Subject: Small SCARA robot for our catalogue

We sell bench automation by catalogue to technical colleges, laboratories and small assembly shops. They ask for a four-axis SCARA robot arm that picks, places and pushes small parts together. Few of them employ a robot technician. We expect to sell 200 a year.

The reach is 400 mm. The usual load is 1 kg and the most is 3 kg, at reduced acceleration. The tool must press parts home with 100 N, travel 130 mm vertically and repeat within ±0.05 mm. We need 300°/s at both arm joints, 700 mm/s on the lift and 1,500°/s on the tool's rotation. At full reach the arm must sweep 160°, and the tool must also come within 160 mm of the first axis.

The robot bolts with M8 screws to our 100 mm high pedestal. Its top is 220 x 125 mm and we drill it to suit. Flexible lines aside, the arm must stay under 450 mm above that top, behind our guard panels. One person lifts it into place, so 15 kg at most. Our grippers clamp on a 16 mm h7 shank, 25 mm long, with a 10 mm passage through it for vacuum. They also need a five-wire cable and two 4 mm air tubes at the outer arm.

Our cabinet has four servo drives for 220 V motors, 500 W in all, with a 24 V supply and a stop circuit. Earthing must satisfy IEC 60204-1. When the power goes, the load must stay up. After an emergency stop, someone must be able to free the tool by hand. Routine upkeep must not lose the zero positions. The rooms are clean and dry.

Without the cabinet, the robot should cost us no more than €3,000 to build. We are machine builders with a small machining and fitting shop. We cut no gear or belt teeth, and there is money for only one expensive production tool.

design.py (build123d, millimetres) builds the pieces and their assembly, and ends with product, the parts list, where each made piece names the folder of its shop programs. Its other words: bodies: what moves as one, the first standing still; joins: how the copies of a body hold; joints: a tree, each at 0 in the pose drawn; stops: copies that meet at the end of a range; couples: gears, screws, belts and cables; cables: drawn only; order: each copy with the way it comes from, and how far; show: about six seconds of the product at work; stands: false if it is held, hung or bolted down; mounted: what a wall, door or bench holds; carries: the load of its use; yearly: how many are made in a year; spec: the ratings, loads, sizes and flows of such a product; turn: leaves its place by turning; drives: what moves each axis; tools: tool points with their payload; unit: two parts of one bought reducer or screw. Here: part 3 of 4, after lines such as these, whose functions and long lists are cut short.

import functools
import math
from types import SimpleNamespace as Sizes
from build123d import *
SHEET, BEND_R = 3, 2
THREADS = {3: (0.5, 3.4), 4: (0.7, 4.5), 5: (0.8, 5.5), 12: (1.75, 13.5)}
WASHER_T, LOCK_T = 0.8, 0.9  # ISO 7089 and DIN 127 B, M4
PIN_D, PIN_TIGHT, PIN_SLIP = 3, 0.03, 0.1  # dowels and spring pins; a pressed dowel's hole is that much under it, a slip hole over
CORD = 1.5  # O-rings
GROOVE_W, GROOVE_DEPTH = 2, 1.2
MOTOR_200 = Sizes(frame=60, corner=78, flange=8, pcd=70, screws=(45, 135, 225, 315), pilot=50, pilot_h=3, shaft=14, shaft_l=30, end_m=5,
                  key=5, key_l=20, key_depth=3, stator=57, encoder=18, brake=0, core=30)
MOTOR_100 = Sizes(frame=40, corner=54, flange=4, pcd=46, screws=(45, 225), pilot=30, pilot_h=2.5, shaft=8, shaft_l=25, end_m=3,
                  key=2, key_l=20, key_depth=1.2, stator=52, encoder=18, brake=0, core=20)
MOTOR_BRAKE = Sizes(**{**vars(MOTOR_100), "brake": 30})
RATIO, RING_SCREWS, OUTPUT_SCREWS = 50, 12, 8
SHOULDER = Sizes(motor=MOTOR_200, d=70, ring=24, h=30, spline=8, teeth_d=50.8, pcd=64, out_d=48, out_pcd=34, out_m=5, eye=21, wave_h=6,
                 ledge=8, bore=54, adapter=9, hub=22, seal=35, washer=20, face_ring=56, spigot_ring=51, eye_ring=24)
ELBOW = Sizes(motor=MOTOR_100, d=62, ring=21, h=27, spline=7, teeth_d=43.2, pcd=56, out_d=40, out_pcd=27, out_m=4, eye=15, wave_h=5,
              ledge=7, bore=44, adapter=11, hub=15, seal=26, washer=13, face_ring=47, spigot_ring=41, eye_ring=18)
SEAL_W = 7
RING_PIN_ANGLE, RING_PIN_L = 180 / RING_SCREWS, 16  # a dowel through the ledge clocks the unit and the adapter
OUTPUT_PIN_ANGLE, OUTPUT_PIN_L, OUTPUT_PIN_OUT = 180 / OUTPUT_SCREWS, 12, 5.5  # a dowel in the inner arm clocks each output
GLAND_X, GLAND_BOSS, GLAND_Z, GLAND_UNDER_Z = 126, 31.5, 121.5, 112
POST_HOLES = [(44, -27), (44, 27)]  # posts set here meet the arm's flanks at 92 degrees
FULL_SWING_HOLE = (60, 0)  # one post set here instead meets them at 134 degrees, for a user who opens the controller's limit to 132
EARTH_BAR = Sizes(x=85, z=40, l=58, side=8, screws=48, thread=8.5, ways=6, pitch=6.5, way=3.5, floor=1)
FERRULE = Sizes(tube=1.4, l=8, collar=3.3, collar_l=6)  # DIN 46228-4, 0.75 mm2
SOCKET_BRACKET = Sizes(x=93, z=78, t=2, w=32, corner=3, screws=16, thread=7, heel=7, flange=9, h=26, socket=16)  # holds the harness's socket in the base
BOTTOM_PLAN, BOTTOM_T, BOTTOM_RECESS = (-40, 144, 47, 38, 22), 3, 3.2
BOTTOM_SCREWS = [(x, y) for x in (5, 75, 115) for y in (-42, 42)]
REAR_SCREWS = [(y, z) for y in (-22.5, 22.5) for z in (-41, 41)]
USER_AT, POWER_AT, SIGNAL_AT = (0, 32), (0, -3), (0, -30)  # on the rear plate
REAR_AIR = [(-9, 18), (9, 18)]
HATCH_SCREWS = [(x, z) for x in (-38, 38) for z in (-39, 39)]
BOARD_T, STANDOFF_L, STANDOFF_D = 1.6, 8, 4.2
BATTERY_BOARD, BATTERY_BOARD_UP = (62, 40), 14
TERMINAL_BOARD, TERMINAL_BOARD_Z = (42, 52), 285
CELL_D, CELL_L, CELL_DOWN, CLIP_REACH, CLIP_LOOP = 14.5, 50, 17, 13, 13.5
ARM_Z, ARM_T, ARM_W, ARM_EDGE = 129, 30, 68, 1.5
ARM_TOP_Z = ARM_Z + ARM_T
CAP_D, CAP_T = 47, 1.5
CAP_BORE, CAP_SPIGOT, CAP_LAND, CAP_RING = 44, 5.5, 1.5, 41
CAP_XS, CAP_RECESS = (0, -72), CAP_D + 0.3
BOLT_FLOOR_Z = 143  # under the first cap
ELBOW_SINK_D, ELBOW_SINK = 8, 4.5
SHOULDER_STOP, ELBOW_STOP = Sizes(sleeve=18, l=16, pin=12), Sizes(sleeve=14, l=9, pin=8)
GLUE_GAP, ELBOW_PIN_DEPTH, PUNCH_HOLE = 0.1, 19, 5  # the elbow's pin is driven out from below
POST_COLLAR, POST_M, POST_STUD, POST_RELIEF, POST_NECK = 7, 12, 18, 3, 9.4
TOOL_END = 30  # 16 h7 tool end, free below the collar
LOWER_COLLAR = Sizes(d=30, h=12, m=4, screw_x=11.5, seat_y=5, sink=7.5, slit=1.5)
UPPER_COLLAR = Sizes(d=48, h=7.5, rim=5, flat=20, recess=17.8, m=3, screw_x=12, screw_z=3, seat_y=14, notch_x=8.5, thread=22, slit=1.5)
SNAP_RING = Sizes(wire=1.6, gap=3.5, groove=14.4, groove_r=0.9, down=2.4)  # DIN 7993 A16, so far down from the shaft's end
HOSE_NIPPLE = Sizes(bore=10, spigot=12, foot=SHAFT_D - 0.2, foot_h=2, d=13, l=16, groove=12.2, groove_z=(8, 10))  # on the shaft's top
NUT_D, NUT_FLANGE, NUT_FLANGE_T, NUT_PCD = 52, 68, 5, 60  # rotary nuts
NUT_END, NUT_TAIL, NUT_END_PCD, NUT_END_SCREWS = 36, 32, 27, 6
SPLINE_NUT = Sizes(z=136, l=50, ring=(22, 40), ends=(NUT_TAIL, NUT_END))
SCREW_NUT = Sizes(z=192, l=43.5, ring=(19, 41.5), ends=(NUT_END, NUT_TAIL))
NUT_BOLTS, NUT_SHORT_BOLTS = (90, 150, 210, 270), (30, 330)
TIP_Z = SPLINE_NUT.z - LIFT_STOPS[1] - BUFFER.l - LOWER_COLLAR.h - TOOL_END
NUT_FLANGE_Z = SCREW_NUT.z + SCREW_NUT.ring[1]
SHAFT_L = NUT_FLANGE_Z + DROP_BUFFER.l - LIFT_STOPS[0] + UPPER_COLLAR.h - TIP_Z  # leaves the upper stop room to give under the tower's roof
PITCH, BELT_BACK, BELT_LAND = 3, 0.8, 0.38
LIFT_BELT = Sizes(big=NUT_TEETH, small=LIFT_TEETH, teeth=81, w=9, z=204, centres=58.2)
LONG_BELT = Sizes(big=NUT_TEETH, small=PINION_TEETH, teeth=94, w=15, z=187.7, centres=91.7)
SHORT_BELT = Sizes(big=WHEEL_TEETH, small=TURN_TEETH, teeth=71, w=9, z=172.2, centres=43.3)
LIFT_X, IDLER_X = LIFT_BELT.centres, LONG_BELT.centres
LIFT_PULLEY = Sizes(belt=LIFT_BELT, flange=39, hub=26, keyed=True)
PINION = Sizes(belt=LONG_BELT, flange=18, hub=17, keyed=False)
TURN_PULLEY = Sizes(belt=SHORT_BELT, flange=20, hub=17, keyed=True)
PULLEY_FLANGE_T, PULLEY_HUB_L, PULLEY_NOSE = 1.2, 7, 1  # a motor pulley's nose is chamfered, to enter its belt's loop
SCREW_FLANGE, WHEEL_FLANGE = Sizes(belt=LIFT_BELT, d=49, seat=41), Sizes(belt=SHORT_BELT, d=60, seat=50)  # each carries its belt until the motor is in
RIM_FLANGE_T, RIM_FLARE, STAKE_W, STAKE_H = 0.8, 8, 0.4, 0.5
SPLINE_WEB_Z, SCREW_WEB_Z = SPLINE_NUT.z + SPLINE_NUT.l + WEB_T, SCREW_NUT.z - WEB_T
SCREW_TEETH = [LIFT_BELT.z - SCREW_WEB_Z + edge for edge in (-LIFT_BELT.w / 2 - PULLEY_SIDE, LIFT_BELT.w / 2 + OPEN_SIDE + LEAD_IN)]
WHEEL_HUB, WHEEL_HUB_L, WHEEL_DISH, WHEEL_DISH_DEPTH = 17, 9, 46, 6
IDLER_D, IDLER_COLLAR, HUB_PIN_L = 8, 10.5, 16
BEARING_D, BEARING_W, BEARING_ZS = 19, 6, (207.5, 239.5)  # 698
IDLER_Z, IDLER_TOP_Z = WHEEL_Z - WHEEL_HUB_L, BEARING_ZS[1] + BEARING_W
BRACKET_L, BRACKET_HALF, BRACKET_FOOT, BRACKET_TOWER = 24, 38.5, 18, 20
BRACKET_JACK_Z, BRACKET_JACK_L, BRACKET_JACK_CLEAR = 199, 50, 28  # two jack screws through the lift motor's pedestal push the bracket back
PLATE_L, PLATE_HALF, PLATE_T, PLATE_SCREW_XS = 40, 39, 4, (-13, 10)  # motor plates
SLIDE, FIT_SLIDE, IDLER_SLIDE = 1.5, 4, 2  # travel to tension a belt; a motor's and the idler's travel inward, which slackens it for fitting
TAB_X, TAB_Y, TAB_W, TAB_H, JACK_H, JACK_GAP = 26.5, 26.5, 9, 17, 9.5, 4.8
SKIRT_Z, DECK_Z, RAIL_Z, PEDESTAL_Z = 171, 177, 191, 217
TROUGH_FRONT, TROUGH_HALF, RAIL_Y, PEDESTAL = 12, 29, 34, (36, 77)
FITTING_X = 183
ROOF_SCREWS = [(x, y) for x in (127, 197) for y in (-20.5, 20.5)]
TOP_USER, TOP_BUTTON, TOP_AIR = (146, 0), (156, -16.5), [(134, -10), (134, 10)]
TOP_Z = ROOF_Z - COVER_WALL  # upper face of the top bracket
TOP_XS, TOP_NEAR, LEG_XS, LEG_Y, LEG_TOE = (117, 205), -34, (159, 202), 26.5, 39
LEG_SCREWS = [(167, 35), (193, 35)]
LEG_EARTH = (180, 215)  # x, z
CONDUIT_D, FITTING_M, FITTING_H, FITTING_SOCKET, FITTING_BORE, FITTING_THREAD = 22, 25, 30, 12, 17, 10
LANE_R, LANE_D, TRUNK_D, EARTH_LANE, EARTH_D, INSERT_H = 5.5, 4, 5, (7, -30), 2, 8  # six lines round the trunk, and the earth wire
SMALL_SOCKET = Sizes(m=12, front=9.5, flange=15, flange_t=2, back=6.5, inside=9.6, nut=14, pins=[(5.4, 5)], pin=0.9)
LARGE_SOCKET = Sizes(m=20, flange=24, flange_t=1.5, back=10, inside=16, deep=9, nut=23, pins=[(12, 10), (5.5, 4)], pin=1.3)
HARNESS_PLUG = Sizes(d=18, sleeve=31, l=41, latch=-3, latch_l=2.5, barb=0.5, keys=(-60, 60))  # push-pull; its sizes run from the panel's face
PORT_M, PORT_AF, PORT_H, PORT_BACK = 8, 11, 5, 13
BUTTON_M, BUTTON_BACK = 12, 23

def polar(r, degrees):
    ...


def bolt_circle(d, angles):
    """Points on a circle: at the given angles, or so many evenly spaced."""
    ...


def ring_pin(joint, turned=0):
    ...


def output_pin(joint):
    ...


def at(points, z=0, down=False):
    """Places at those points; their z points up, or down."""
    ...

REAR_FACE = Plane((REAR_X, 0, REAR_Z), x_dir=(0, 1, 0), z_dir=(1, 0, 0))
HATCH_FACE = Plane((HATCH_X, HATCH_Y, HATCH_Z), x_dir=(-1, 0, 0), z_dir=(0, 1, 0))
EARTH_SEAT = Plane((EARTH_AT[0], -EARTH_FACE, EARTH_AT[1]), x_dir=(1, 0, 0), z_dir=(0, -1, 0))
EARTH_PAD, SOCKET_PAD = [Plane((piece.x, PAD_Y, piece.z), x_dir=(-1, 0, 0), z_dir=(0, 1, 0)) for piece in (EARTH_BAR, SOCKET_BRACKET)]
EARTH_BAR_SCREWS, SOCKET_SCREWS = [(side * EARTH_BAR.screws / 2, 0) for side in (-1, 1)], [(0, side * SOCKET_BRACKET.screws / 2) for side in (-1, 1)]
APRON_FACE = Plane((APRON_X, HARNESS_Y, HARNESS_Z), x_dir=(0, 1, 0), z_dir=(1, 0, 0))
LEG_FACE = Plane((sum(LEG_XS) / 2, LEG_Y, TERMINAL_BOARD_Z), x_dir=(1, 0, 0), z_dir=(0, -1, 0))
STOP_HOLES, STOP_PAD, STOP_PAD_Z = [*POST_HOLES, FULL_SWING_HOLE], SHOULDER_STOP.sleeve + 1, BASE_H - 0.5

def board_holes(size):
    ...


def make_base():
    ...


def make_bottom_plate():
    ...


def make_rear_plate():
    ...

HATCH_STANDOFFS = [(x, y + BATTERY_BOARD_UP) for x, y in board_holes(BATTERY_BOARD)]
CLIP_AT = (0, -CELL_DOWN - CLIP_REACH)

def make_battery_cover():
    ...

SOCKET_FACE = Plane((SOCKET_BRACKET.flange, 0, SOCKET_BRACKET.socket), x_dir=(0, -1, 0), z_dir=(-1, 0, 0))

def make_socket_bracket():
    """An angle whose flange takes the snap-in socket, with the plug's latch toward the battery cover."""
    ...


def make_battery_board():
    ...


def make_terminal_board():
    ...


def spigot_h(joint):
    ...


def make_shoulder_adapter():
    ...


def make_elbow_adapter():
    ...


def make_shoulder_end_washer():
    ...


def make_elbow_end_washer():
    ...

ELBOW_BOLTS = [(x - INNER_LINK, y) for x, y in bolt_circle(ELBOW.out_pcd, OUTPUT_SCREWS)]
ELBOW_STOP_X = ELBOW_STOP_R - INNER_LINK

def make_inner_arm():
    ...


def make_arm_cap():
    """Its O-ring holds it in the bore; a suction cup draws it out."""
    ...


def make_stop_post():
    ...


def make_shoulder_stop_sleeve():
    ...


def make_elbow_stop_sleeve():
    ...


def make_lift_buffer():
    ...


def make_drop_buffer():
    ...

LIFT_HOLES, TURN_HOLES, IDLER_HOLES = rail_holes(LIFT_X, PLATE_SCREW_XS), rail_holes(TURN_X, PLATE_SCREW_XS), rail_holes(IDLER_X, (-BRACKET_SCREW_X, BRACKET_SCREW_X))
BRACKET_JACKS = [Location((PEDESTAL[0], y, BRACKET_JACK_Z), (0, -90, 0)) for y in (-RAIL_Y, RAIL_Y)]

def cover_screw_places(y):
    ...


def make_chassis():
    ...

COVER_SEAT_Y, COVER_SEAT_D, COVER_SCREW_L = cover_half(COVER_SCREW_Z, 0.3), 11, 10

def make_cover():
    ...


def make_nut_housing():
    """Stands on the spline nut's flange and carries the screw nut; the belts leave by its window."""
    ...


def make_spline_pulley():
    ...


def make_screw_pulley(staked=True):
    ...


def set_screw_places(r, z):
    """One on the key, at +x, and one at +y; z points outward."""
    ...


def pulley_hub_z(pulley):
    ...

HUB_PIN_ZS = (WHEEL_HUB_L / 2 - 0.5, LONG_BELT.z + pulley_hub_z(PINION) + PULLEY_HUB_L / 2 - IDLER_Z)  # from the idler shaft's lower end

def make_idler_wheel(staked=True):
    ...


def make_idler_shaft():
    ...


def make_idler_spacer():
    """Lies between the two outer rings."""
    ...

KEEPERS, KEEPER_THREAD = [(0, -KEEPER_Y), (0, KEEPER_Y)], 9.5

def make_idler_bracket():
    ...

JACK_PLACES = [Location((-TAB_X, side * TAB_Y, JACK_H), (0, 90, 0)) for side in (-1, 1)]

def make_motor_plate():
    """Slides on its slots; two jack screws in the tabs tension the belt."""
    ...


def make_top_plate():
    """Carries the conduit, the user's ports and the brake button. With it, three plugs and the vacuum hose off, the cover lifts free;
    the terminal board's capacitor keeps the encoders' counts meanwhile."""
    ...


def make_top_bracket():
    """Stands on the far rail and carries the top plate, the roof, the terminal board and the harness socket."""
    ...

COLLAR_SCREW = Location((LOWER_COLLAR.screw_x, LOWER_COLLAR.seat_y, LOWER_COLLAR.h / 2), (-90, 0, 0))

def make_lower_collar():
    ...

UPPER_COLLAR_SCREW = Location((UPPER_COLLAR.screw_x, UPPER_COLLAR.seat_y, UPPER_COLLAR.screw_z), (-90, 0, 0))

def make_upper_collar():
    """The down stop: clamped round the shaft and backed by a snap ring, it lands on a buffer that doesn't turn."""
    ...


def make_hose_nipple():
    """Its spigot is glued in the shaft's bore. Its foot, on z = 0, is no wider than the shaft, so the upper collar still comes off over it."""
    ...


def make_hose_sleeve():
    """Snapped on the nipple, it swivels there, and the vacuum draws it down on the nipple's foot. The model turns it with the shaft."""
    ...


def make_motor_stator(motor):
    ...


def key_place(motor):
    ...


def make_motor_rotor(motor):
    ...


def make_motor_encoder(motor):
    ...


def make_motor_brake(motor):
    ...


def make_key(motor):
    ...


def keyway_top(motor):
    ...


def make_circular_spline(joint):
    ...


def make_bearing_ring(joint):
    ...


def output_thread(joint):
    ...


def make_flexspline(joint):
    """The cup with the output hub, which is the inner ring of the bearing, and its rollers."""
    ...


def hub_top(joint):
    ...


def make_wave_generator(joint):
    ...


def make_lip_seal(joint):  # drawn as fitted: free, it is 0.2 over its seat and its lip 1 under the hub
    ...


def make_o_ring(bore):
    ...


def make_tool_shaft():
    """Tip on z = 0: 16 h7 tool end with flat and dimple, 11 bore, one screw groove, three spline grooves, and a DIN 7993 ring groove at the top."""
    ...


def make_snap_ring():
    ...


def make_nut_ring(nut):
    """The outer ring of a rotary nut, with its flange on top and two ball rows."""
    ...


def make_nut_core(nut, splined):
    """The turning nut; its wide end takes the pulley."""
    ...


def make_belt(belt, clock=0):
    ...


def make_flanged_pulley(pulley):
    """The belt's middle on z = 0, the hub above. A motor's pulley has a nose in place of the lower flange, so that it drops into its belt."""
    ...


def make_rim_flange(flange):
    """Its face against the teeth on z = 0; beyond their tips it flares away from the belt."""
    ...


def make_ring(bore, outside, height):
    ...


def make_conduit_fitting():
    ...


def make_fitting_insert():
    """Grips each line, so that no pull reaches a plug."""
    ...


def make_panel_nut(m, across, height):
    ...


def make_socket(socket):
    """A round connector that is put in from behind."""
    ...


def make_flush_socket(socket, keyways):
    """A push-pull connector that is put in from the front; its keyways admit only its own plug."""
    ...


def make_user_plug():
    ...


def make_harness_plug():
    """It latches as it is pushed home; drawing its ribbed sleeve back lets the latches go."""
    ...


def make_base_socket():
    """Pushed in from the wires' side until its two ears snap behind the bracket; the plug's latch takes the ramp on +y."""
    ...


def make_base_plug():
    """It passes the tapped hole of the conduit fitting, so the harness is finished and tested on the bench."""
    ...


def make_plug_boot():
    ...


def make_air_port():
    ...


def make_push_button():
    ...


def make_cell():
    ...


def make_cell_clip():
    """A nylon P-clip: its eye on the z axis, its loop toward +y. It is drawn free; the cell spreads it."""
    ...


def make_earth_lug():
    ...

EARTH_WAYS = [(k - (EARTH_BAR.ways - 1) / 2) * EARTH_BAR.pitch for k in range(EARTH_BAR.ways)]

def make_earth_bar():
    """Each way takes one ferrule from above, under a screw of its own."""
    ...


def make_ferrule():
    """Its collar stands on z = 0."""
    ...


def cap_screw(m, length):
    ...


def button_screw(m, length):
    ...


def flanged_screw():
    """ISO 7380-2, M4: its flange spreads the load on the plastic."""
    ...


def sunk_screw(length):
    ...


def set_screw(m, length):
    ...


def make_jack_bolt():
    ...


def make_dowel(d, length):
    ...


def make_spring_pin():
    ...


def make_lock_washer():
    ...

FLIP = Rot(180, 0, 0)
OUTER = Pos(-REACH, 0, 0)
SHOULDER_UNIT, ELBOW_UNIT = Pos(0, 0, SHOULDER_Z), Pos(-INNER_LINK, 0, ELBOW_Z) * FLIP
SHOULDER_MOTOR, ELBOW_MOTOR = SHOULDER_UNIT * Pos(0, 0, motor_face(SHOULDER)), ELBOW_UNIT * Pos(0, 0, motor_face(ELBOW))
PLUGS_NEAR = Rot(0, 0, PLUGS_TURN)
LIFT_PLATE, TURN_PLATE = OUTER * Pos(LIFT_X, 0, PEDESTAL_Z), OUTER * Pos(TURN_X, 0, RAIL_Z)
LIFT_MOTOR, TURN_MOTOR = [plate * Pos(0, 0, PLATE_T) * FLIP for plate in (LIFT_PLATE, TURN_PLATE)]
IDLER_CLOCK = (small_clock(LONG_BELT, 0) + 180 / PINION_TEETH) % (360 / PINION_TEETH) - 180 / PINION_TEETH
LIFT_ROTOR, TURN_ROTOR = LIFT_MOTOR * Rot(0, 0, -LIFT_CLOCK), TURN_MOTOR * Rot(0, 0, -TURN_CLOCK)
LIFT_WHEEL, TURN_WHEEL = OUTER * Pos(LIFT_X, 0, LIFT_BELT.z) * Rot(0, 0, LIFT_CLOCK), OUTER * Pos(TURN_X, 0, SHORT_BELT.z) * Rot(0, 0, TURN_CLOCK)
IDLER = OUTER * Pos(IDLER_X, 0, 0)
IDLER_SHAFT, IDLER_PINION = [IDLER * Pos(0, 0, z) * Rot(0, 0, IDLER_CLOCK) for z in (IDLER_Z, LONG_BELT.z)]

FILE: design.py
SPLINE_PULLEY, SCREW_PULLEY = OUTER * Pos(0, 0, SPLINE_WEB_Z) * FLIP, OUTER * Pos(0, 0, SCREW_WEB_Z)
LOWER_STOP, UPPER_STOP = OUTER * Pos(0, 0, TIP_Z + TOOL_END) * Rot(0, 0, -60), OUTER * Pos(0, 0, TIP_Z + SHAFT_L - UPPER_COLLAR.h) * Rot(0, 0, 180)
REAR, HATCH_SEAT, LEG = REAR_FACE.location * Pos(0, 0, SHEET), HATCH_FACE.location, OUTER * LEG_FACE.location
TOP, APRON = OUTER * Pos(0, 0, TOP_Z + SHEET), OUTER * APRON_FACE.location
USER_PLACES = [REAR * Pos(*USER_AT), TOP * Pos(*TOP_USER)]
AIR_PLACES = [REAR * Pos(*p) for p in REAR_AIR] + [TOP * Pos(*p) for p in TOP_AIR]
BEHIND = Pos(0, 0, -SHEET) * FLIP
BATTERY_BOARD_AT = HATCH_SEAT * Pos(0, BATTERY_BOARD_UP, SHEET - STANDOFF_L) * Rot(0, 180, 0)
TERMINAL_BOARD_AT = LEG * Pos(0, 0, STANDOFF_L - SHEET)
CLIP_PLACE = HATCH_SEAT * Pos(*CLIP_AT) * Rot(0, 180, 0)
EARTH_BAR_SEATS = [EARTH_PAD.location * p for p in at(EARTH_BAR_SCREWS, EARTH_BAR.side)]
FERRULE_PLACES = [EARTH_PAD.location * Location((-x, EARTH_BAR.side / 2, EARTH_BAR.floor + FERRULE.tube / 2), (-90, 0, 0)) for x in EARTH_WAYS]
BASE_SOCKET = SOCKET_PAD.location * SOCKET_FACE.location
ARM_STUD = LEG * Pos(LEG_EARTH[0] - sum(LEG_XS) / 2, LEG_EARTH[1] - TERMINAL_BOARD_Z) * Rot(0, 0, 90)
ARM_LUG = ARM_STUD * BEHIND
LOCK_SEATS = [EARTH_SEAT.location * Pos(0, 0, WASHER_T), *EARTH_BAR_SEATS, ARM_LUG * Pos(0, 0, WASHER_T)]
FITTING_PLACES = [Pos(GLAND_X, 0, GLAND_Z), TOP * Pos(FITTING_X, 0)]
SLOT_SEATS = at(LIFT_HOLES, PEDESTAL_Z + PLATE_T) + at(TURN_HOLES, RAIL_Z + PLATE_T)
IDLER_SEATS, KEEPER_SEATS = at(IDLER_HOLES, RAIL_Z + BRACKET_FOOT), at([(x + IDLER_X, y) for x, y in KEEPERS], IDLER_TOP_Z)
SET_L, JACK_L = 4, 16


def set_screws(place, z, tip):
    """The first bears at that radius on the key, the second on the shaft."""
    return [place * set_screw_places(r + SET_L, z)[k] for k, r in enumerate((tip, IDLER_D / 2))]


def motor_screws(place, motor):
    return [place * p for p in at(bolt_circle(motor.pcd, motor.screws), -motor.flange, down=True)]


def ring_places(unit, joint):
    """The O-rings on the unit's face, on the adapter's spigot and on the output."""
    return [unit * Pos(0, 0, z) for z in (GROOVE_DEPTH / 2, 1.5 * GROOVE_W - joint.ledge, joint.h - GROOVE_DEPTH / 2)]


def seal_place(motor, joint):
    return motor * Pos(0, 0, joint.adapter + spigot_h(joint) - SEAL_W - 0.5)


KEY_TOP = keyway_top(MOTOR_100) - 0.2
SET_PLACES = [*set_screws(LIFT_WHEEL, pulley_hub_z(LIFT_PULLEY) + PULLEY_HUB_L / 2, KEY_TOP), *set_screws(TURN_WHEEL, pulley_hub_z(TURN_PULLEY) + PULLEY_HUB_L / 2, KEY_TOP)]
UNITS = ((SHOULDER_UNIT, SHOULDER), (ELBOW_UNIT, ELBOW))
BRACKET_JACK_OUT = BRACKET_JACK_L - (IDLER_X - BRACKET_L / 2 - PEDESTAL[0])

if __name__ == "__main__":
    small_stator, small_rotor, small_encoder, small_key = make_motor_stator(MOTOR_100), make_motor_rotor(MOTOR_100), make_motor_encoder(MOTOR_100), make_key(MOTOR_100)
    arm_cap, motor_plate, fitting, air_port = make_arm_cap(), make_motor_plate(), make_conduit_fitting(), make_air_port()
    small_socket, plug, boot, insert = make_socket(SMALL_SOCKET), make_user_plug(), make_plug_boot(), make_fitting_insert()
    post, post_sleeve, cap_ring = make_stop_post(), make_shoulder_stop_sleeve(), make_o_ring(CAP_RING)
    small_nut, large_nut, port_nut = make_panel_nut(SMALL_SOCKET.m, SMALL_SOCKET.nut, 2), make_panel_nut(LARGE_SOCKET.m, LARGE_SOCKET.nut, 3), make_panel_nut(PORT_M, PORT_AF, 2.5)
    washer, lock_washer, standoff, ferrule = make_ring(4.3, 9, WASHER_T), make_lock_washer(), make_ring(3, STANDOFF_D, STANDOFF_L), make_ferrule()
    m4_nut, spring_pin = make_panel_nut(4, 7, 3.2), make_spring_pin()
    inner_ring, outer_ring = make_ring(IDLER_D, 11.5, BEARING_W), make_ring(11.6, BEARING_D, BEARING_W)
    assembly = Compound(children=[
        Location() * make_base(),  # Base-1
        Pos(0, 0, BOTTOM_RECESS - BOTTOM_T) * make_bottom_plate(),  # Bottom plate-1
        *[p * sunk_screw(8) for p in at(BOTTOM_SCREWS, BOTTOM_RECESS - BOTTOM_T, down=True)],  # Bottom screw
        REAR_FACE.location * make_rear_plate(),  # Rear plate-1
        *[REAR * Pos(*p) * button_screw(4, 8) for p in REAR_SCREWS],  # Rear plate screw
        REAR * Pos(*POWER_AT) * make_flush_socket(LARGE_SOCKET, (0,)),  # Power socket-1
        REAR * Pos(*SIGNAL_AT) * make_flush_socket(LARGE_SOCKET, (-30, 30)),  # Signal socket-1
        *[REAR * Pos(*p) * BEHIND * large_nut for p in (POWER_AT, SIGNAL_AT)],  # Controller socket nut
        *[p * small_socket for p in USER_PLACES],  # User socket
        *[p * small_nut for p in USER_PLACES],  # User socket nut
        *[p * plug for p in USER_PLACES],  # User plug
        *[p * boot for p in USER_PLACES],  # User plug boot
        *[p * air_port for p in AIR_PLACES],  # Air port
        *[p * BEHIND * port_nut for p in AIR_PLACES],  # Air port nut
        HATCH_SEAT * make_battery_cover(),  # Battery cover-1
        *[HATCH_SEAT * Pos(*p, SHEET) * button_screw(3, 8) for p in HATCH_SCREWS],  # Battery cover screw
        *[p * standoff for p in [HATCH_SEAT * q for q in at(HATCH_STANDOFFS, SHEET, down=True)] + [LEG * q for q in at(board_holes(TERMINAL_BOARD), -SHEET)]],  # Standoff
        BATTERY_BOARD_AT * make_battery_board(),  # Battery board-1
        TERMINAL_BOARD_AT * make_terminal_board(),  # Terminal board-1
        *[b * p * button_screw(3, 6) for b, size in ((BATTERY_BOARD_AT, BATTERY_BOARD), (TERMINAL_BOARD_AT, TERMINAL_BOARD)) for p in at(board_holes(size), BOARD_T)],  # Board screw
        CLIP_PLACE * Pos(0, CLIP_REACH, CELL_D / 2 + 1) * make_cell(),  # Encoder cell-1
        CLIP_PLACE * make_cell_clip(),  # Cell clip-1
        CLIP_PLACE * Pos(0, 0, 2) * button_screw(3, 5),  # Cell clip screw-1
        LOCK_SEATS[0] * Pos(0, 0, LOCK_T) * cap_screw(4, 8),  # Base earth screw-1
        EARTH_PAD.location * make_earth_bar(),  # Earth bar-1
        *[p * Pos(0, 0, LOCK_T) * cap_screw(4, 16) for p in EARTH_BAR_SEATS],  # Earth bar screw
        *[p * lock_washer for p in LOCK_SEATS],  # Lock washer
        *[p * ferrule for p in FERRULE_PLACES],  # Earth ferrule
        *[EARTH_PAD.location * Pos(-x, 0, EARTH_BAR.floor + FERRULE.tube + 6) * cap_screw(3, 6) for x in EARTH_WAYS],  # Earth way screw

        SOCKET_PAD.location * make_socket_bracket(),  # Socket bracket-1
        *[SOCKET_PAD.location * p * cap_screw(4, 8) for p in at(SOCKET_SCREWS, SOCKET_BRACKET.t)],  # Socket bracket screw
        BASE_SOCKET * make_base_socket(),  # Base socket-1
        BASE_SOCKET * make_base_plug(),  # Base plug-1
        ARM_LUG * make_earth_lug(),  # Earth lug-1
        LOCK_SEATS[-1] * Pos(0, 0, LOCK_T) * Rot(0, 0, 30) * m4_nut,  # Earth nut-1
        ARM_STUD * button_screw(4, 10),  # Arm earth screw-1
        *[p * Rot(0, 0, a) * fitting for p, a in zip(FITTING_PLACES, (0, 90))],  # Conduit fitting
        *[p * Rot(0, 0, a) * insert for p, a in zip(FITTING_PLACES, (0, -2 * EARTH_LANE[1]))],  # Fitting insert
        TOP * Pos(FITTING_X, 0) * BEHIND * make_panel_nut(FITTING_M, 30, 3.5),  # Conduit nut-1
        *[p * post for p in at(POST_HOLES, STOP_PAD_Z)],  # Stop post
        *[p * post_sleeve for p in at(POST_HOLES, STOP_PAD_Z + POST_COLLAR)],  # Shoulder stop sleeve
        Pos(*FULL_SWING_HOLE, STOP_PAD_Z) * set_screw(POST_M, 12),  # Blanking screw-1

        *[unit * Pos(*ring_pin(joint), -(joint.ledge + RING_PIN_L) / 2) * make_dowel(PIN_D, RING_PIN_L) for unit, joint in UNITS],  # Ring dowel
        *[unit * Pos(*output_pin(joint), joint.h - OUTPUT_PIN_OUT) * make_dowel(PIN_D, OUTPUT_PIN_L) for unit, joint in UNITS],  # Output dowel
        SHOULDER_UNIT * make_circular_spline(SHOULDER),  # Shoulder circular spline-1
        SHOULDER_UNIT * make_bearing_ring(SHOULDER),  # Shoulder bearing ring-1
        SHOULDER_UNIT * make_flexspline(SHOULDER),  # Shoulder flexspline-1
        SHOULDER_UNIT * make_wave_generator(SHOULDER),  # Shoulder wave generator-1
        *[SHOULDER_UNIT * p * cap_screw(3, 40) for p in at(bolt_circle(SHOULDER.pcd, RING_SCREWS), SHOULDER.ring)],  # Shoulder ring screw
        ring_places(SHOULDER_UNIT, SHOULDER)[0] * make_o_ring(SHOULDER.face_ring),  # Shoulder face ring-1
        ring_places(SHOULDER_UNIT, SHOULDER)[1] * make_o_ring(SHOULDER.spigot_ring),  # Shoulder spigot ring-1
        ring_places(SHOULDER_UNIT, SHOULDER)[2] * make_o_ring(SHOULDER.eye_ring),  # Shoulder output ring-1
        SHOULDER_MOTOR * make_shoulder_adapter(),  # Shoulder adapter-1
        seal_place(SHOULDER_MOTOR, SHOULDER) * make_lip_seal(SHOULDER),  # Shoulder lip seal-1
        SHOULDER_MOTOR * make_motor_stator(MOTOR_200),  # Shoulder stator-1
        SHOULDER_MOTOR * make_motor_rotor(MOTOR_200),  # Shoulder rotor-1
        SHOULDER_MOTOR * make_motor_encoder(MOTOR_200),  # Shoulder encoder-1
        SHOULDER_MOTOR * key_place(MOTOR_200) * make_key(MOTOR_200),  # Shoulder key-1
        *[p * cap_screw(4, 16) for p in motor_screws(SHOULDER_MOTOR, MOTOR_200)],  # Shoulder motor screw
        SHOULDER_UNIT * Pos(0, 0, hub_top(SHOULDER)) * make_shoulder_end_washer(),  # Shoulder end washer-1
        SHOULDER_UNIT * Pos(0, 0, hub_top(SHOULDER) + SHEET) * cap_screw(5, 12),  # Shoulder end screw-1

        Location() * make_inner_arm(),  # Inner arm-1
        *[p * cap_screw(5, 20) for p in at(bolt_circle(SHOULDER.out_pcd, OUTPUT_SCREWS), BOLT_FLOOR_Z)],  # Shoulder output screw
        *[Pos(x, 0, ARM_TOP_Z) * arm_cap for x in CAP_XS],  # Arm cap
        *[Pos(x, 0, ARM_TOP_Z - CAP_T - CAP_LAND - GROOVE_W / 2) * cap_ring for x in CAP_XS],  # Cap ring
        Pos(ELBOW_STOP_X, 0, ARM_TOP_Z) * make_elbow_stop_sleeve(),  # Elbow stop sleeve-1
        Pos(ELBOW_STOP_X, 0, ARM_TOP_Z - ELBOW_PIN_DEPTH) * make_dowel(ELBOW_STOP.pin, ELBOW_PIN_DEPTH + ELBOW_STOP.l),  # Elbow stop pin-1
        *[p * cap_screw(4, 16) for p in at(ELBOW_BOLTS, ARM_Z + ELBOW_SINK, down=True)],  # Elbow output screw

        ELBOW_UNIT * make_circular_spline(ELBOW),  # Elbow circular spline-1
        ELBOW_UNIT * make_bearing_ring(ELBOW),  # Elbow bearing ring-1
        ELBOW_UNIT * make_flexspline(ELBOW),  # Elbow flexspline-1
        ELBOW_UNIT * make_wave_generator(ELBOW),  # Elbow wave generator-1
        *[ELBOW_UNIT * p * cap_screw(3, 35) for p in at(bolt_circle(ELBOW.pcd, RING_SCREWS), ELBOW.ring)],  # Elbow ring screw
        ring_places(ELBOW_UNIT, ELBOW)[0] * make_o_ring(ELBOW.face_ring),  # Elbow face ring-1
        ring_places(ELBOW_UNIT, ELBOW)[1] * make_o_ring(ELBOW.spigot_ring),  # Elbow spigot ring-1
        ring_places(ELBOW_UNIT, ELBOW)[2] * make_o_ring(ELBOW.eye_ring),  # Elbow output ring-1
        ELBOW_MOTOR * PLUGS_NEAR * make_elbow_adapter(),  # Elbow adapter-1
        seal_place(ELBOW_MOTOR, ELBOW) * make_lip_seal(ELBOW),  # Elbow lip seal-1
        ELBOW_MOTOR * PLUGS_NEAR * small_stator,  # Elbow stator-1
        ELBOW_MOTOR * small_rotor,  # Elbow rotor-1
        ELBOW_MOTOR * PLUGS_NEAR * small_encoder,  # Elbow encoder-1
        *[p * key_place(MOTOR_100) * small_key for p in (ELBOW_MOTOR, LIFT_ROTOR, TURN_ROTOR)],  # Motor key
        *[p * cap_screw(4, 10) for p in motor_screws(ELBOW_MOTOR * PLUGS_NEAR, MOTOR_100)],  # Elbow motor screw
        ELBOW_UNIT * Pos(0, 0, hub_top(ELBOW)) * make_elbow_end_washer(),  # Elbow end washer-1
        ELBOW_UNIT * Pos(0, 0, hub_top(ELBOW) + SHEET) * cap_screw(3, 8),  # Elbow end screw-1

        OUTER * make_chassis(),  # Chassis-1
        OUTER * Pos(0, 0, SPLINE_NUT.z) * make_nut_ring(SPLINE_NUT),  # Spline nut ring-1
        OUTER * Pos(0, 0, SPLINE_NUT.z) * make_nut_core(SPLINE_NUT, True),  # Spline nut-1
        SPLINE_PULLEY * make_spline_pulley(),  # Spline pulley-1
        OUTER * Pos(0, 0, SCREW_NUT.z) * make_nut_ring(SCREW_NUT),  # Screw nut ring-1
        OUTER * Pos(0, 0, SCREW_NUT.z) * make_nut_core(SCREW_NUT, False),  # Screw nut-1
        SCREW_PULLEY * make_screw_pulley(),  # Screw pulley-1
        SCREW_PULLEY * Pos(0, 0, SCREW_TEETH[0]) * make_rim_flange(SCREW_FLANGE),  # Screw pulley flange-1
        *[w * p * sunk_screw(8) for w in (SPLINE_PULLEY, SCREW_PULLEY) for p in at(bolt_circle(NUT_END_PCD, NUT_END_SCREWS), 0, down=True)],  # Nut pulley screw
        OUTER * make_nut_housing(),  # Nut housing-1
        *[OUTER * p * cap_screw(4, 70) for p in at(bolt_circle(NUT_PCD, NUT_BOLTS), NUT_FLANGE_Z)],  # Housing screw
        *[OUTER * p * cap_screw(4, 12) for p in at(bolt_circle(NUT_PCD, NUT_SHORT_BOLTS), NUT_FLANGE_Z)],  # Nut flange screw
        OUTER * Pos(0, 0, TIP_Z) * make_tool_shaft(),  # Tool shaft-1
        LOWER_STOP * make_lower_collar(),  # Lower collar-1
        LOWER_STOP * COLLAR_SCREW * cap_screw(LOWER_COLLAR.m, 12),  # Lower collar screw-1
        UPPER_STOP * make_upper_collar(),  # Upper collar-1
        UPPER_STOP * UPPER_COLLAR_SCREW * cap_screw(UPPER_COLLAR.m, 20),  # Upper collar screw-1
        UPPER_STOP * Pos(0, 0, UPPER_COLLAR.h - SNAP_RING.down) * make_snap_ring(),  # Shaft snap ring-1
        UPPER_STOP * Pos(0, 0, UPPER_COLLAR.h) * make_hose_nipple(),  # Hose nipple-1
        UPPER_STOP * Pos(0, 0, UPPER_COLLAR.h + HOSE_NIPPLE.foot_h) * make_hose_sleeve(),  # Hose sleeve-1
        LOWER_STOP * Pos(0, 0, LOWER_COLLAR.h) * make_lift_buffer(),  # Lift buffer-1
        OUTER * Pos(0, 0, NUT_FLANGE_Z) * make_drop_buffer(),  # Drop buffer-1

        *[p * motor_plate for p in (LIFT_PLATE, TURN_PLATE)],  # Motor plate
        *[q * p * Pos(0, 0, JACK_L - JACK_GAP) * cap_screw(3, JACK_L) for q in (LIFT_PLATE, TURN_PLATE) for p in JACK_PLACES],  # Jack screw
        *[q * p * Pos(0, 0, PLATE_T) * make_panel_nut(3, 5.5, 2.4) for q in (LIFT_PLATE, TURN_PLATE) for p in JACK_PLACES],  # Jack nut
        *[p * washer for p in [OUTER * q for q in SLOT_SEATS + IDLER_SEATS + KEEPER_SEATS] + [EARTH_SEAT.location]],  # Washer
        *[OUTER * p * Pos(0, 0, WASHER_T) * cap_screw(4, 12) for p in SLOT_SEATS],  # Rail screw
        *[p * cap_screw(4, 8) for q in (LIFT_MOTOR, TURN_MOTOR) for p in motor_screws(q * PLUGS_NEAR, MOTOR_100)],  # Plate motor screw
        LIFT_MOTOR * PLUGS_NEAR * small_stator,  # Lift stator-1
        LIFT_ROTOR * make_motor_rotor(MOTOR_BRAKE),  # Lift rotor-1
        LIFT_MOTOR * PLUGS_NEAR * make_motor_brake(MOTOR_BRAKE),  # Lift brake-1
        LIFT_MOTOR * PLUGS_NEAR * make_motor_encoder(MOTOR_BRAKE),  # Lift encoder-1
        LIFT_WHEEL * make_flanged_pulley(LIFT_PULLEY),  # Lift motor pulley-1
        OUTER * Pos(0, 0, LIFT_BELT.z) * make_belt(LIFT_BELT),  # Lift belt-1
        TURN_MOTOR * PLUGS_NEAR * small_stator,  # Turn stator-1
        TURN_ROTOR * small_rotor,  # Turn rotor-1
        TURN_MOTOR * PLUGS_NEAR * small_encoder,  # Turn encoder-1
        TURN_WHEEL * make_flanged_pulley(TURN_PULLEY),  # Turn motor pulley-1
        IDLER * Pos(0, 0, SHORT_BELT.z) * make_belt(SHORT_BELT, IDLER_CLOCK),  # Short belt-1
        OUTER * Pos(0, 0, LONG_BELT.z) * make_belt(LONG_BELT),  # Long belt-1
        IDLER * make_idler_bracket(),  # Idler bracket-1
        *[IDLER * Pos(0, 0, z) * inner_ring for z in BEARING_ZS],  # Idler bearing inner ring
        *[IDLER * Pos(0, 0, z) * outer_ring for z in BEARING_ZS],  # Idler bearing outer ring
        IDLER * Pos(0, 0, BEARING_ZS[0] + BEARING_W) * make_idler_spacer(),  # Idler spacer-1
        *[OUTER * p * Pos(0, 0, WASHER_T) * button_screw(4, 8) for p in KEEPER_SEATS],  # Bearing keeper screw
        IDLER_SHAFT * make_idler_shaft(),  # Idler shaft-1
        IDLER_SHAFT * make_idler_wheel(),  # Idler wheel-1
        IDLER_SHAFT * Pos(0, 0, WHEEL_HUB_L) * make_rim_flange(WHEEL_FLANGE),  # Idler wheel flange-1
        IDLER_PINION * make_flanged_pulley(PINION),  # Idler pulley-1
        *[IDLER_SHAFT * Pos(0, 0, z) * spring_pin for z in HUB_PIN_ZS],  # Hub pin
        *[p * set_screw(4, SET_L) for p in SET_PLACES],  # Set screw
        *[OUTER * p * Pos(0, 0, BRACKET_JACK_OUT) * make_jack_bolt() for p in BRACKET_JACKS],  # Idler jack screw
        *[OUTER * p * m4_nut for p in BRACKET_JACKS],  # Idler jack nut
        *[OUTER * p * Pos(0, 0, WASHER_T) * cap_screw(4, 25) for p in IDLER_SEATS],  # Idler bracket screw

        OUTER * make_top_bracket(),  # Top bracket-1
        *[OUTER * p * cap_screw(4, 10) for p in at(LEG_SCREWS, RAIL_Z + SHEET)],  # Leg screw
        APRON * make_flush_socket(LARGE_SOCKET, HARNESS_PLUG.keys),  # Harness socket-1
        APRON * BEHIND * large_nut,  # Harness socket nut-1
        APRON * make_harness_plug(),  # Harness plug-1
        TOP * Pos(0, 0, -SHEET) * make_top_plate(),  # Top plate-1
        TOP * Pos(*TOP_BUTTON) * make_push_button(),  # Brake button-1
        TOP * Pos(*TOP_BUTTON) * BEHIND * make_panel_nut(BUTTON_M, 14, 3),  # Brake button nut-1
        OUTER * make_cover(),  # Cover-1
        *[OUTER * p * flanged_screw() for p in cover_screw_places(COVER_SEAT_Y)],  # Cover screw
        *[TOP * p * button_screw(3, 6) for p in at(ROOF_SCREWS)],  # Roof screw
    ])


# ================================================================ product
def some(name, first, last=None):
    """Copies 1 to first, or first to last."""
    return [f"{name}-{k}" for k in (range(first, last + 1) if last else range(1, first + 1))]


def ones(*names):
    return [f"{name}-1" for name in names]


def made(material, finish, folder):
    return {"folder": folder, "material": material, "finish": finish}


def bought(name, material, finish, grams, *threads):
    return {"bought": name, "material": material, "finish": finish, "grams": grams, **({"threads": list(threads)} if threads else {})}


def thread(male, d, pitch, z0, z1, point=(0, 0)):
    return {"male": male, "d": d, "pitch": pitch, "from": [*point, z0], "to": [*point, z1]}


def motor_pieces(axis, motor, name, grams):
    stator, rotor, encoder = grams
    end = thread(False, motor.end_m, THREADS[motor.end_m][0], motor.shaft_l, motor.shaft_l - 2.5 * motor.end_m - 1)
    return {f"{axis} stator": bought(name, "aluminium", "dark grey paint", stator), f"{axis} rotor": bought(name, "steel", "bright steel", rotor, end),
            f"{axis} encoder": bought(name, "plastic", "black plastic", encoder)}


def joint_pieces(axis, joint, name, grams):
    spline, ring, flexspline, wave = grams
    holes = [thread(False, joint.out_m, THREADS[joint.out_m][0], joint.h, joint.h - output_thread(joint), p) for p in bolt_circle(joint.out_pcd, OUTPUT_SCREWS)]
    return {f"{axis} circular spline": bought(name, "alloy steel", "polished steel", spline), f"{axis} bearing ring": bought(name, "bearing steel", "polished steel", ring),
            f"{axis} flexspline": bought(name, "alloy steel", "bright steel", flexspline, *holes), f"{axis} wave generator": bought(name, "bearing steel", "bright steel", wave),
            f"{axis} lip seal": bought(f"rotary shaft seal {joint.hub} x {joint.seal} x {SEAL_W}, type A, nbr", "rubber", "black rubber", round(joint.seal / 5)),
            **{f"{axis} {where} ring": {"bought": f"ORING {bore}x{CORD}"} for where, bore in (("face", joint.face_ring), ("spigot", joint.spigot_ring), ("output", joint.eye_ring))}}


def nut_threads(z0, z1):
    return [thread(False, 3, 0.5, z0, z1, p) for p in bolt_circle(NUT_END_PCD, NUT_END_SCREWS)]


def pulley_piece(pulley, grams):
    z, name = pulley_hub_z(pulley) + PULLEY_HUB_L / 2, f"timing pulley 3GT, {pulley.belt.small} teeth, {pulley.belt.w} mm belt, bore 8"
    if not pulley.keyed:
        return bought(f"{name}, hub with a {PIN_D} mm pin hole", "aluminium 6061", "aluminium", grams)
    holes = [{"male": False, "d": 4, "pitch": 0.7, "from": [*polar(IDLER_D / 2, a), z], "to": [*polar(pulley.hub / 2, a), z]} for a in (0, 90)]
    return bought(f"{name}, one flange, on the hub's side", "aluminium 6061", "aluminium", grams, *holes)


def flange_piece(flange, grams):
    return bought(f"flared flange for 3GT pulley bar of {flange.belt.big} teeth, {flange.seat} x {flange.d} x {RIM_FLANGE_T}", ZINC, ZINC, grams)


def belt_piece(belt, grams):
    return {**bought(f"timing belt 3GT, round-tooth 3 mm, {belt.w} wide, endless, {belt.teeth * PITCH} long, {belt.teeth} teeth", "rubber", "black rubber", grams), "flexible": True}


BLUE, ZINC, AMBER = "#0fa6e0 paint", "zinc steel", "#e3b577 plastic"
YELLOW_ZINC = "brass"
CAST, BAR, STEEL = "aluminium A356", "aluminium 6061-T6", "steel DC01"
SERVO = "AC servo motor {} W 220 V, {} frame, {} N m, 3000 rpm (5000 at most), 17-bit absolute encoder"
BRAKE_SERVO = SERVO.format(100, 40, 0.32) + ", 24 V spring-applied brake"
BALL_SCREW = f"ball screw spline shaft 16 x 16, {SHAFT_L:g} long, end grooved for a snap ring, with rotary ball screw nut {NUT_D} x {SCREW_NUT.l} in its angular contact bearing"
BALL_SPLINE = "rotary ball spline nut 16, with its angular contact bearing"
FITTING = "swivel fitting M25x1.5 for 22 mm corrugated conduit, with slit multi-hole strain relief insert"
SOCKET_20, SOCKET_12, PLUG_12 = "push-pull panel socket M20, keying {}, 14 pins, 500 V, 9 A", "GX12 panel socket, 5 pins, 125 V, 3 A", "GX12 cable plug, 5 contacts, with rubber boot"
PORT, BUTTON = "bulkhead air port, M5 to 4 mm tube", "panel push button 12 mm, momentary, flush, 2 A"
CRIMP_12 = "latching {}, keyed, 3 mm pitch, 12 crimp contacts for 0.2-0.75 mm2, 600 V, 5 A"
FASTENERS = {
    "ISO10642 M3x8": ["Bottom screw", "Nut pulley screw"], "ISO7380 M3x5": ["Cell clip screw"], "ISO7380 M3x6": ["Board screw", "Roof screw"], "ISO7380 M3x8": ["Battery cover screw"],
    "ISO7380 M4x8": ["Rear plate screw", "Bearing keeper screw"], "ISO7380 M4x10": ["Arm earth screw"],
    "ISO4762 M3x6": ["Earth way screw"], "ISO4762 M3x8": ["Elbow end screw"], "ISO4762 M3x16": ["Jack screw"], "ISO4762 M3x20": ["Upper collar screw"], "ISO4762 M3x35": ["Elbow ring screw"],
    "ISO4762 M3x40": ["Shoulder ring screw"], "ISO4762 M4x8": ["Plate motor screw", "Base earth screw", "Socket bracket screw"], "ISO4762 M4x10": ["Leg screw", "Elbow motor screw"],
    "ISO4762 M4x12": ["Rail screw", "Nut flange screw", "Lower collar screw"], "ISO4762 M4x16": ["Earth bar screw", "Shoulder motor screw", "Elbow output screw"],
    "ISO4762 M4x25": ["Idler bracket screw"], "ISO4762 M4x70": ["Housing screw"], "ISO4762 M5x12": ["Shoulder end screw"], "ISO4762 M5x20": ["Shoulder output screw"],
    "ISO4026 M4x4": ["Set screw"], "ISO4017 M4x50": ["Idler jack screw"], "ISO4026 M12x12": ["Blanking screw"], "ISO4032 M3": ["Jack nut"], "ISO4032 M4": ["Earth nut", "Idler jack nut"],
    "ISO7089 M4": ["Washer"], "ISO2338 3x12": ["Output dowel"], "ISO2338 3x16": ["Ring dowel"], "STANDOFF M3x8": ["Standoff"],
    f"ORING {CAP_RING}x{CORD}": ["Cap ring"], "BEARING 698": ["Idler bearing inner ring", "Idler bearing outer ring"]}
FINISHES = {"Roof screw": "stainless steel", "Blanking screw": BLUE, **dict.fromkeys(("Shoulder ring screw", "Base earth screw", "Lower collar screw"), "blackened steel")}

PIECES = {
    "Base": made("cast iron", BLUE, "base"),
    "Bottom plate": made(STEEL, ZINC, "bottom_plate"),
    "Rear plate": made(STEEL, BLUE, "rear_plate"),
    "Battery cover": made(STEEL, BLUE, "battery_cover"),
    "Socket bracket": made(STEEL, ZINC, "socket_bracket"),
    "Battery board": made("FR4", "green plastic", "battery_board"),
    "Terminal board": made("FR4", "green plastic", "terminal_board"),
    "Shoulder adapter": made(BAR, "aluminium", "shoulder_adapter"),
    "Elbow adapter": made(BAR, "aluminium", "elbow_adapter"),
    "Shoulder end washer": made(STEEL, "blackened steel", "shoulder_end_washer"),
    "Elbow end washer": made(STEEL, "blackened steel", "elbow_end_washer"),
    "Inner arm": made(BAR, BLUE, "inner_arm"),
    "Arm cap": made(BAR, "aluminium", "arm_cap"),
    "Stop post": {**made("alloy steel 42CrMo4", YELLOW_ZINC, "stop_post"), "threads": [thread(True, POST_M, THREADS[POST_M][0], -POST_RELIEF, -POST_STUD)]},
    "Shoulder stop sleeve": made("TPU", AMBER, "shoulder_stop_sleeve"),
    "Elbow stop sleeve": made("TPU", AMBER, "elbow_stop_sleeve"),
    "Lift buffer": made("TPU", "light grey plastic", "lift_buffer"),
    "Drop buffer": made("TPU", "light grey plastic", "drop_buffer"),
    "Chassis": made(CAST, BLUE, "chassis"),
    "Nut housing": made(BAR, "aluminium", "nut_housing"),
    "Spline pulley": made(BAR, "aluminium", "spline_pulley"),
    "Screw pulley": {**made(BAR, "aluminium", "screw_pulley"), "set": True},
    "Idler wheel": {**made(BAR, "aluminium", "idler_wheel"), "set": True},
    "Idler shaft": made("steel C45", "bright steel", "idler_shaft"),
    "Idler spacer": made(BAR, "aluminium", "idler_spacer"),
    "Idler bracket": made(BAR, "aluminium", "idler_bracket"),
    "Motor plate": made(STEEL, ZINC, "motor_plate"),
    "Top bracket": made(STEEL, YELLOW_ZINC, "top_bracket"),
    "Top plate": made(STEEL, YELLOW_ZINC, "top_plate"),
    "Lower collar": made("steel C45", "nickel", "lower_collar"),
    "Upper collar": made("steel C45", "blackened steel", "upper_collar"),
    "Hose nipple": made("steel C45", "nickel", "hose_nipple"),
    "Hose sleeve": made("PA6", "white plastic", "hose_sleeve"),
    "Cover": made("ABS V0", BLUE, "cover"),
    **motor_pieces("Shoulder", MOTOR_200, SERVO.format(200, 60, 0.64), (640, 230, 80)),
    **motor_pieces("Elbow", MOTOR_100, SERVO.format(100, 40, 0.32), (330, 100, 50)),
    **motor_pieces("Turn", MOTOR_100, SERVO.format(100, 40, 0.32) + ", with shaft oil seal", (330, 100, 50)),
    **motor_pieces("Lift", MOTOR_BRAKE, BRAKE_SERVO, (330, 130, 50)),
    "Lift brake": bought(BRAKE_SERVO, "steel", "grey steel", 220),
    **joint_pieces("Shoulder", SHOULDER, "strain wave reducer, flat unit 20, 50 to 1, with crossed roller bearing", (105, 190, 220, 135)),
    **joint_pieces("Elbow", ELBOW, "strain wave reducer, flat unit 17, 50 to 1, with crossed roller bearing", (80, 145, 160, 75)),
    "Shoulder key": bought("parallel key DIN6885 A 5 x 5 x 20, steel C45", "steel C45", "bright steel", 3.7),
    "Motor key": bought("parallel key DIN6885 A 2 x 2 x 20, steel C45", "steel C45", "bright steel", 0.6),
    "Tool shaft": bought(BALL_SCREW, "bearing steel", "polished steel", 236),
    "Shaft snap ring": bought("round wire snap ring DIN 7993 A16, on a shaft 16, wire 1.6", "spring steel", "steel, oiled", 0.73),
    "Screw nut": bought(BALL_SCREW, "bearing steel", "bright steel", 285, *nut_threads(0, 7)),
    "Screw nut ring": bought(BALL_SCREW, "bearing steel", "grey steel", 195),
    "Spline nut": bought(BALL_SPLINE, "bearing steel", "bright steel", 330, *nut_threads(SPLINE_NUT.l, SPLINE_NUT.l - 7)),
    "Spline nut ring": bought(BALL_SPLINE, "bearing steel", "grey steel", 180),
    "Lift motor pulley": pulley_piece(LIFT_PULLEY, 36),
    "Turn motor pulley": pulley_piece(TURN_PULLEY, 8),
    "Idler pulley": pulley_piece(PINION, 8),
    "Screw pulley flange": flange_piece(SCREW_FLANGE, 3.5),
    "Idler wheel flange": flange_piece(WHEEL_FLANGE, 5.4),
    "Lift belt": belt_piece(LIFT_BELT, 5),
    "Long belt": belt_piece(LONG_BELT, 9),
    "Short belt": belt_piece(SHORT_BELT, 4),
    "Conduit fitting": bought(FITTING, "PA6", "black plastic", 18, thread(True, FITTING_M, 1.5, 0, -FITTING_THREAD)),
    "Fitting insert": bought(FITTING, "rubber", "black rubber", 1.3),
    "Conduit nut": bought("hex lock nut M25x1.5, 30 across flats, 3.5 high", "brass", "nickel", 9.5, thread(False, FITTING_M, 1.5, 0, 3.5)),
    **{f"{name} socket": bought(SOCKET_20.format(keying), "zinc alloy", "nickel", 22, thread(True, LARGE_SOCKET.m, 1, 0, -SHEET - LARGE_SOCKET.back))
       for name, keying in (("Power", "G"), ("Signal", "A"), ("Harness", "B, earth first"))},
    **dict.fromkeys(("Controller socket nut", "Harness socket nut"), bought("panel nut M20x1", "brass", "nickel", 3.6, thread(False, LARGE_SOCKET.m, 1, 0, 3))),
    "Harness plug": bought("self-latching push-pull cable plug, keying B, earth first, 14 contacts, 500 V, 9 A", "brass", "nickel", 40),
    "Base socket": bought(CRIMP_12.format("panel socket with snap-in ears"), "PA6 V0", "black plastic", 3),
    "Base plug": bought(CRIMP_12.format("cable plug"), "PA6 V0", "black plastic", 2.5),
    "User socket": bought(SOCKET_12, "zinc alloy", "nickel", 7, thread(True, SMALL_SOCKET.m, 1, -SHEET, SMALL_SOCKET.front - SHEET)),
    "User socket nut": bought("panel nut M12x1", "brass", "nickel", 1, thread(False, SMALL_SOCKET.m, 1, 0, 2)),
    "User plug": bought(PLUG_12, "zinc alloy", "nickel", 14, thread(False, SMALL_SOCKET.m, 1, 2.5, SMALL_SOCKET.front - SHEET)),
    "User plug boot": bought(PLUG_12, "rubber", "black rubber", 1),
    "Air port": bought(PORT, "brass", "brass", 7, thread(True, PORT_M, 0.75, 0, -7)),
    "Air port nut": bought("panel nut M8x0.75", "brass", "brass", 1, thread(False, PORT_M, 0.75, 0, 2.5)),
    "Brake button": bought(BUTTON, "stainless steel 304", "stainless steel", 6, thread(True, BUTTON_M, 0.75, 0, -12)),
    "Brake button nut": bought("panel nut M12x0.75", "brass", "nickel", 1, thread(False, BUTTON_M, 0.75, 0, 3)),
    "Encoder cell": bought("lithium thionyl chloride primary cell ER14505, 3.6 V, with fuse, lead and plug", "steel", "#6a3fa0 plastic", 19),
    "Cell clip": {**bought(f"nylon P-clip {CLIP_LOOP} x 10", "PA6", "white plastic", 1), "flexible": True},
    "Earth lug": bought("crimp ring terminal M4, 0.5-1.5 mm2", "copper", "tin", 0.6),
    "Cover screw": bought(f"flanged button head screw ISO 7380-2 M4 x {COVER_SCREW_L}", "stainless steel 304", "stainless steel", 1.7, thread(True, 4, 0.7, 0, -COVER_SCREW_L)),
    "Earth bar": bought("brass earth bar 8 x 8, 6 ways tapped M3, 0.5-6 mm2", "brass", "brass", 25,
                        *[thread(False, 3, 0.5, EARTH_BAR.side, EARTH_BAR.floor + EARTH_BAR.way / 2, (x, 0)) for x in EARTH_WAYS]),
    "Earth ferrule": bought("insulated wire-end ferrule 0.75 mm2 x 8, DIN 46228-4", "copper", "grey plastic", 0.1),
    "Lock washer": bought("spring lock washer M4, DIN 127 B, 4.1 x 7.6 x 0.9", ZINC, ZINC, 0.19),
    "Elbow stop pin": bought("hardened dowel pin 8 m6 x 28, steel, ISO 8734", "bearing steel", "bright steel", 11),
    "Hub pin": {**bought("slotted spring pin ISO 8752 3 x 16, heavy duty, 6.32 kN", "spring steel", "oiled spring steel", 0.53), "flexible": True},
    **{name: {"bought": size, **({"finish": FINISHES[name]} if name in FINISHES else {})} for size, names in FASTENERS.items() for name in names},
}

BODIES = {
    "base": ["Base-1"],
    "shoulder rotor": ones("Shoulder rotor", "Shoulder key", "Shoulder wave generator", "Shoulder end washer", "Shoulder end screw"),
    "inner arm": [*ones("Inner arm", "Shoulder flexspline", "Shoulder output ring", "Elbow flexspline", "Elbow output ring", "Elbow stop sleeve", "Elbow stop pin"),
                  *some("Shoulder output screw", 8), *some("Elbow output screw", 8), *some("Output dowel", 2), *some("Arm cap", 2), *some("Cap ring", 2)],
    "outer arm": [*ones("Chassis", "Cover", "Top bracket", "Top plate", "Terminal board", "Brake button", "Brake button nut", "Conduit nut", "Nut housing", "Idler bracket", "Idler spacer",
                        "Harness socket", "Harness socket nut", "Harness plug", "Arm earth screw", "Earth lug", "Earth nut",
                        "Elbow circular spline", "Elbow bearing ring", "Elbow face ring", "Elbow spigot ring", "Elbow adapter", "Elbow lip seal", "Elbow stator", "Elbow encoder",
                        "Spline nut ring", "Screw nut ring", "Drop buffer", "Lift stator", "Lift brake", "Lift encoder", "Turn stator", "Turn encoder", "Lift belt", "Long belt", "Short belt"),
                  "User socket-2", "User socket nut-2", "User plug-2", "User plug boot-2", "Lock washer-4", "Ring dowel-2", "Conduit fitting-2", "Fitting insert-2", *some("Air port", 3, 4), *some("Air port nut", 3, 4),
                  *some("Standoff", 5, 8), *some("Board screw", 5, 8), *some("Elbow ring screw", 12), *some("Elbow motor screw", 2), *some("Housing screw", 4),
                  *some("Nut flange screw", 2), *some("Motor plate", 2), *some("Jack screw", 4), *some("Jack nut", 4), *some("Washer", 14), *some("Rail screw", 8), *some("Plate motor screw", 4), *some("Leg screw", 2),
                  *some("Idler bearing outer ring", 2), *some("Bearing keeper screw", 2), *some("Idler bracket screw", 4), *some("Idler jack screw", 2), *some("Idler jack nut", 2),
                  *some("Cover screw", 6), *some("Roof screw", 4)],
    "elbow rotor": ones("Elbow rotor", "Motor key", "Elbow wave generator", "Elbow end washer", "Elbow end screw"),
    "spline nut": [*ones("Spline nut", "Spline pulley"), *some("Nut pulley screw", 6)],
    "screw nut": [*ones("Screw nut", "Screw pulley", "Screw pulley flange"), *some("Nut pulley screw", 7, 12)],
    "tool shaft": ones("Tool shaft", "Lower collar", "Lower collar screw", "Lift buffer", "Upper collar", "Upper collar screw", "Shaft snap ring", "Hose nipple", "Hose sleeve"),
    "lift rotor": [*ones("Lift rotor", "Lift motor pulley"), "Motor key-2", *some("Set screw", 2)],
    "turn rotor": [*ones("Turn rotor", "Turn motor pulley"), "Motor key-3", *some("Set screw", 3, 4)],
    "idler": [*ones("Idler shaft", "Idler wheel", "Idler wheel flange", "Idler pulley"), *some("Idler bearing inner ring", 2), *some("Hub pin", 2)],
}


def hinge(name, on, moves, x, z, swing=None):
    return {"name": name, "type": "hinge", "on": on, "moves": moves, "at": [x, 0, z], "axis": [0, 0, 1], **({"range": [-swing, swing]} if swing else {})}


def put(copies, way=None, travel=100):
    return {"put": [copies] if isinstance(copies, str) else copies, **({"from": list(way), "travel": travel} if way else {})}


def group(name, *steps):
    return {"group": name, "steps": list(steps)}


def along(place):
    """The way a place's z points."""
    return [round(v, 4) for v in Plane(place).z_dir]


ABOVE, BELOW, BACK, FRONT, NEAR, FAR = (0, 0, 1), (0, 0, -1), (1, 0, 0), (-1, 0, 0), (0, -1, 0), (0, 1, 0)
HUB_PIN_WAY = along(IDLER_SHAFT * Rot(0, 90, 0))


def set_screw_steps(first):
    return [put(f"Set screw-{k}", along(SET_PLACES[k - 1]), 20) for k in (first, first + 1)]


def jack_steps(name, k, way):
    """A jack screw, with its lock nut run on first."""
    return [group(f"{name} {k}", put(f"{name} screw-{k}"), put(f"{name} nut-{k}", [-v for v in way], 55)), put(f"@{name} {k}", way, 60)]


def servo_group(axis, key, screws, out):
    """A motor with its key, and the adapter with its seal and O-ring."""
    return group(f"{axis} motor", put(ones(f"{axis} adapter")), put(f"{axis} lip seal-1", out, 20), {"put": [f"{axis} spigot ring-1"], "in_place": "opened"},
                 group(f"{axis} servo", put(ones(f"{axis} stator", f"{axis} rotor", f"{axis} encoder")), put(key, BACK, 20)),
                 put(f"@{axis} servo", [-v for v in out], 50), put(screws, [-v for v in out], 90))


def belt_motor_steps(axis, number, parts, rotor):
    """A motor on its plate comes down inward of its place, so that its pulley's nose enters the slack belt; it is then slid back and tensioned."""
    first, last = 4 * number - 3, 4 * number
    return [group(f"{axis} motor", put(ones(*[f"{axis} {part}" for part in parts])), put(f"Motor key-{number + 1}", along(rotor * key_place(MOTOR_100)), 20),
                  put(f"Motor plate-{number}", BELOW, 40), put(some("Plate motor screw", 2 * number - 1, 2 * number), ABOVE, 110),
                  put(f"{axis} motor pulley-1", BELOW, 30), *set_screw_steps(2 * number - 1)),
            {"put": [f"@{axis} motor"], "path": [[0.5 - FIT_SLIDE, 0, 0], [0, 0, 160]]},
            put(some("Washer", first, last), ABOVE, 110), put(some("Rail screw", first, last), ABOVE, 125),
            *jack_steps("Jack", 2 * number - 1, BACK), *jack_steps("Jack", 2 * number, BACK)]


def flanged_group(pulley, belt):
    """A pulley is staked into its flange, and its belt laid round it on that flange."""
    return group(pulley, put(f"{pulley} flange-1"), put(f"{pulley}-1", ABOVE, 20), loop_in(belt))


def loop_in(belt):
    """An endless belt goes in slack, before the shafts inside its loop are closed at both ends."""
    return {"put": [belt], "in_place": "threaded"}


def reducer(axis):
    return ones(f"{axis} circular spline", f"{axis} bearing ring", f"{axis} flexspline", f"{axis} wave generator")


ORDER = [
    put("Base-1"),
    put("Ring dowel-1", ABOVE, 35),
    put("Shoulder face ring-1", ABOVE, 30),
    put(reducer("Shoulder"), ABOVE, 50),
    servo_group("Shoulder", "Shoulder key-1", some("Shoulder motor screw", 4), ABOVE),
    put("@Shoulder motor", BELOW, 130),
    put(some("Shoulder ring screw", 12), ABOVE, 50),
    put("Shoulder end washer-1", ABOVE, 30),
    put("Shoulder end screw-1", ABOVE, 30),
    put("Shoulder output ring-1", ABOVE, 10),
    *[step for k in (1, 2) for step in (group(f"post {k}", put(f"Stop post-{k}"), put(f"Shoulder stop sleeve-{k}", ABOVE, 25)), put(f"@post {k}", ABOVE, 25))],
    put("Blanking screw-1", ABOVE, 15),
    put("Washer-15", NEAR, 20),
    put("Lock washer-1", NEAR, 20),
    put("Base earth screw-1", NEAR, 30),
    put("Earth bar-1", FAR, 90),
    put(some("Lock washer", 2, 3), FAR, 80),
    put(some("Earth bar screw", 2), FAR, 90),
    put("Socket bracket-1", FAR, 90),
    put(some("Socket bracket screw", 2), FAR, 90),
    group("inner arm", put("Inner arm-1"), put("Output dowel-1", BELOW, 15), put("Output dowel-2", ABOVE, 30), put("Elbow stop pin-1", ABOVE, 25), put("Elbow stop sleeve-1", ABOVE, 12)),
    put("@inner arm", ABOVE, 40),
    put(some("Shoulder output screw", 8), ABOVE, 50),
    *[step for k in (1, 2) for step in (group(f"cap {k}", put(f"Arm cap-{k}"), {"put": [f"Cap ring-{k}"], "in_place": "opened"}), put(f"@cap {k}", ABOVE, 15))],
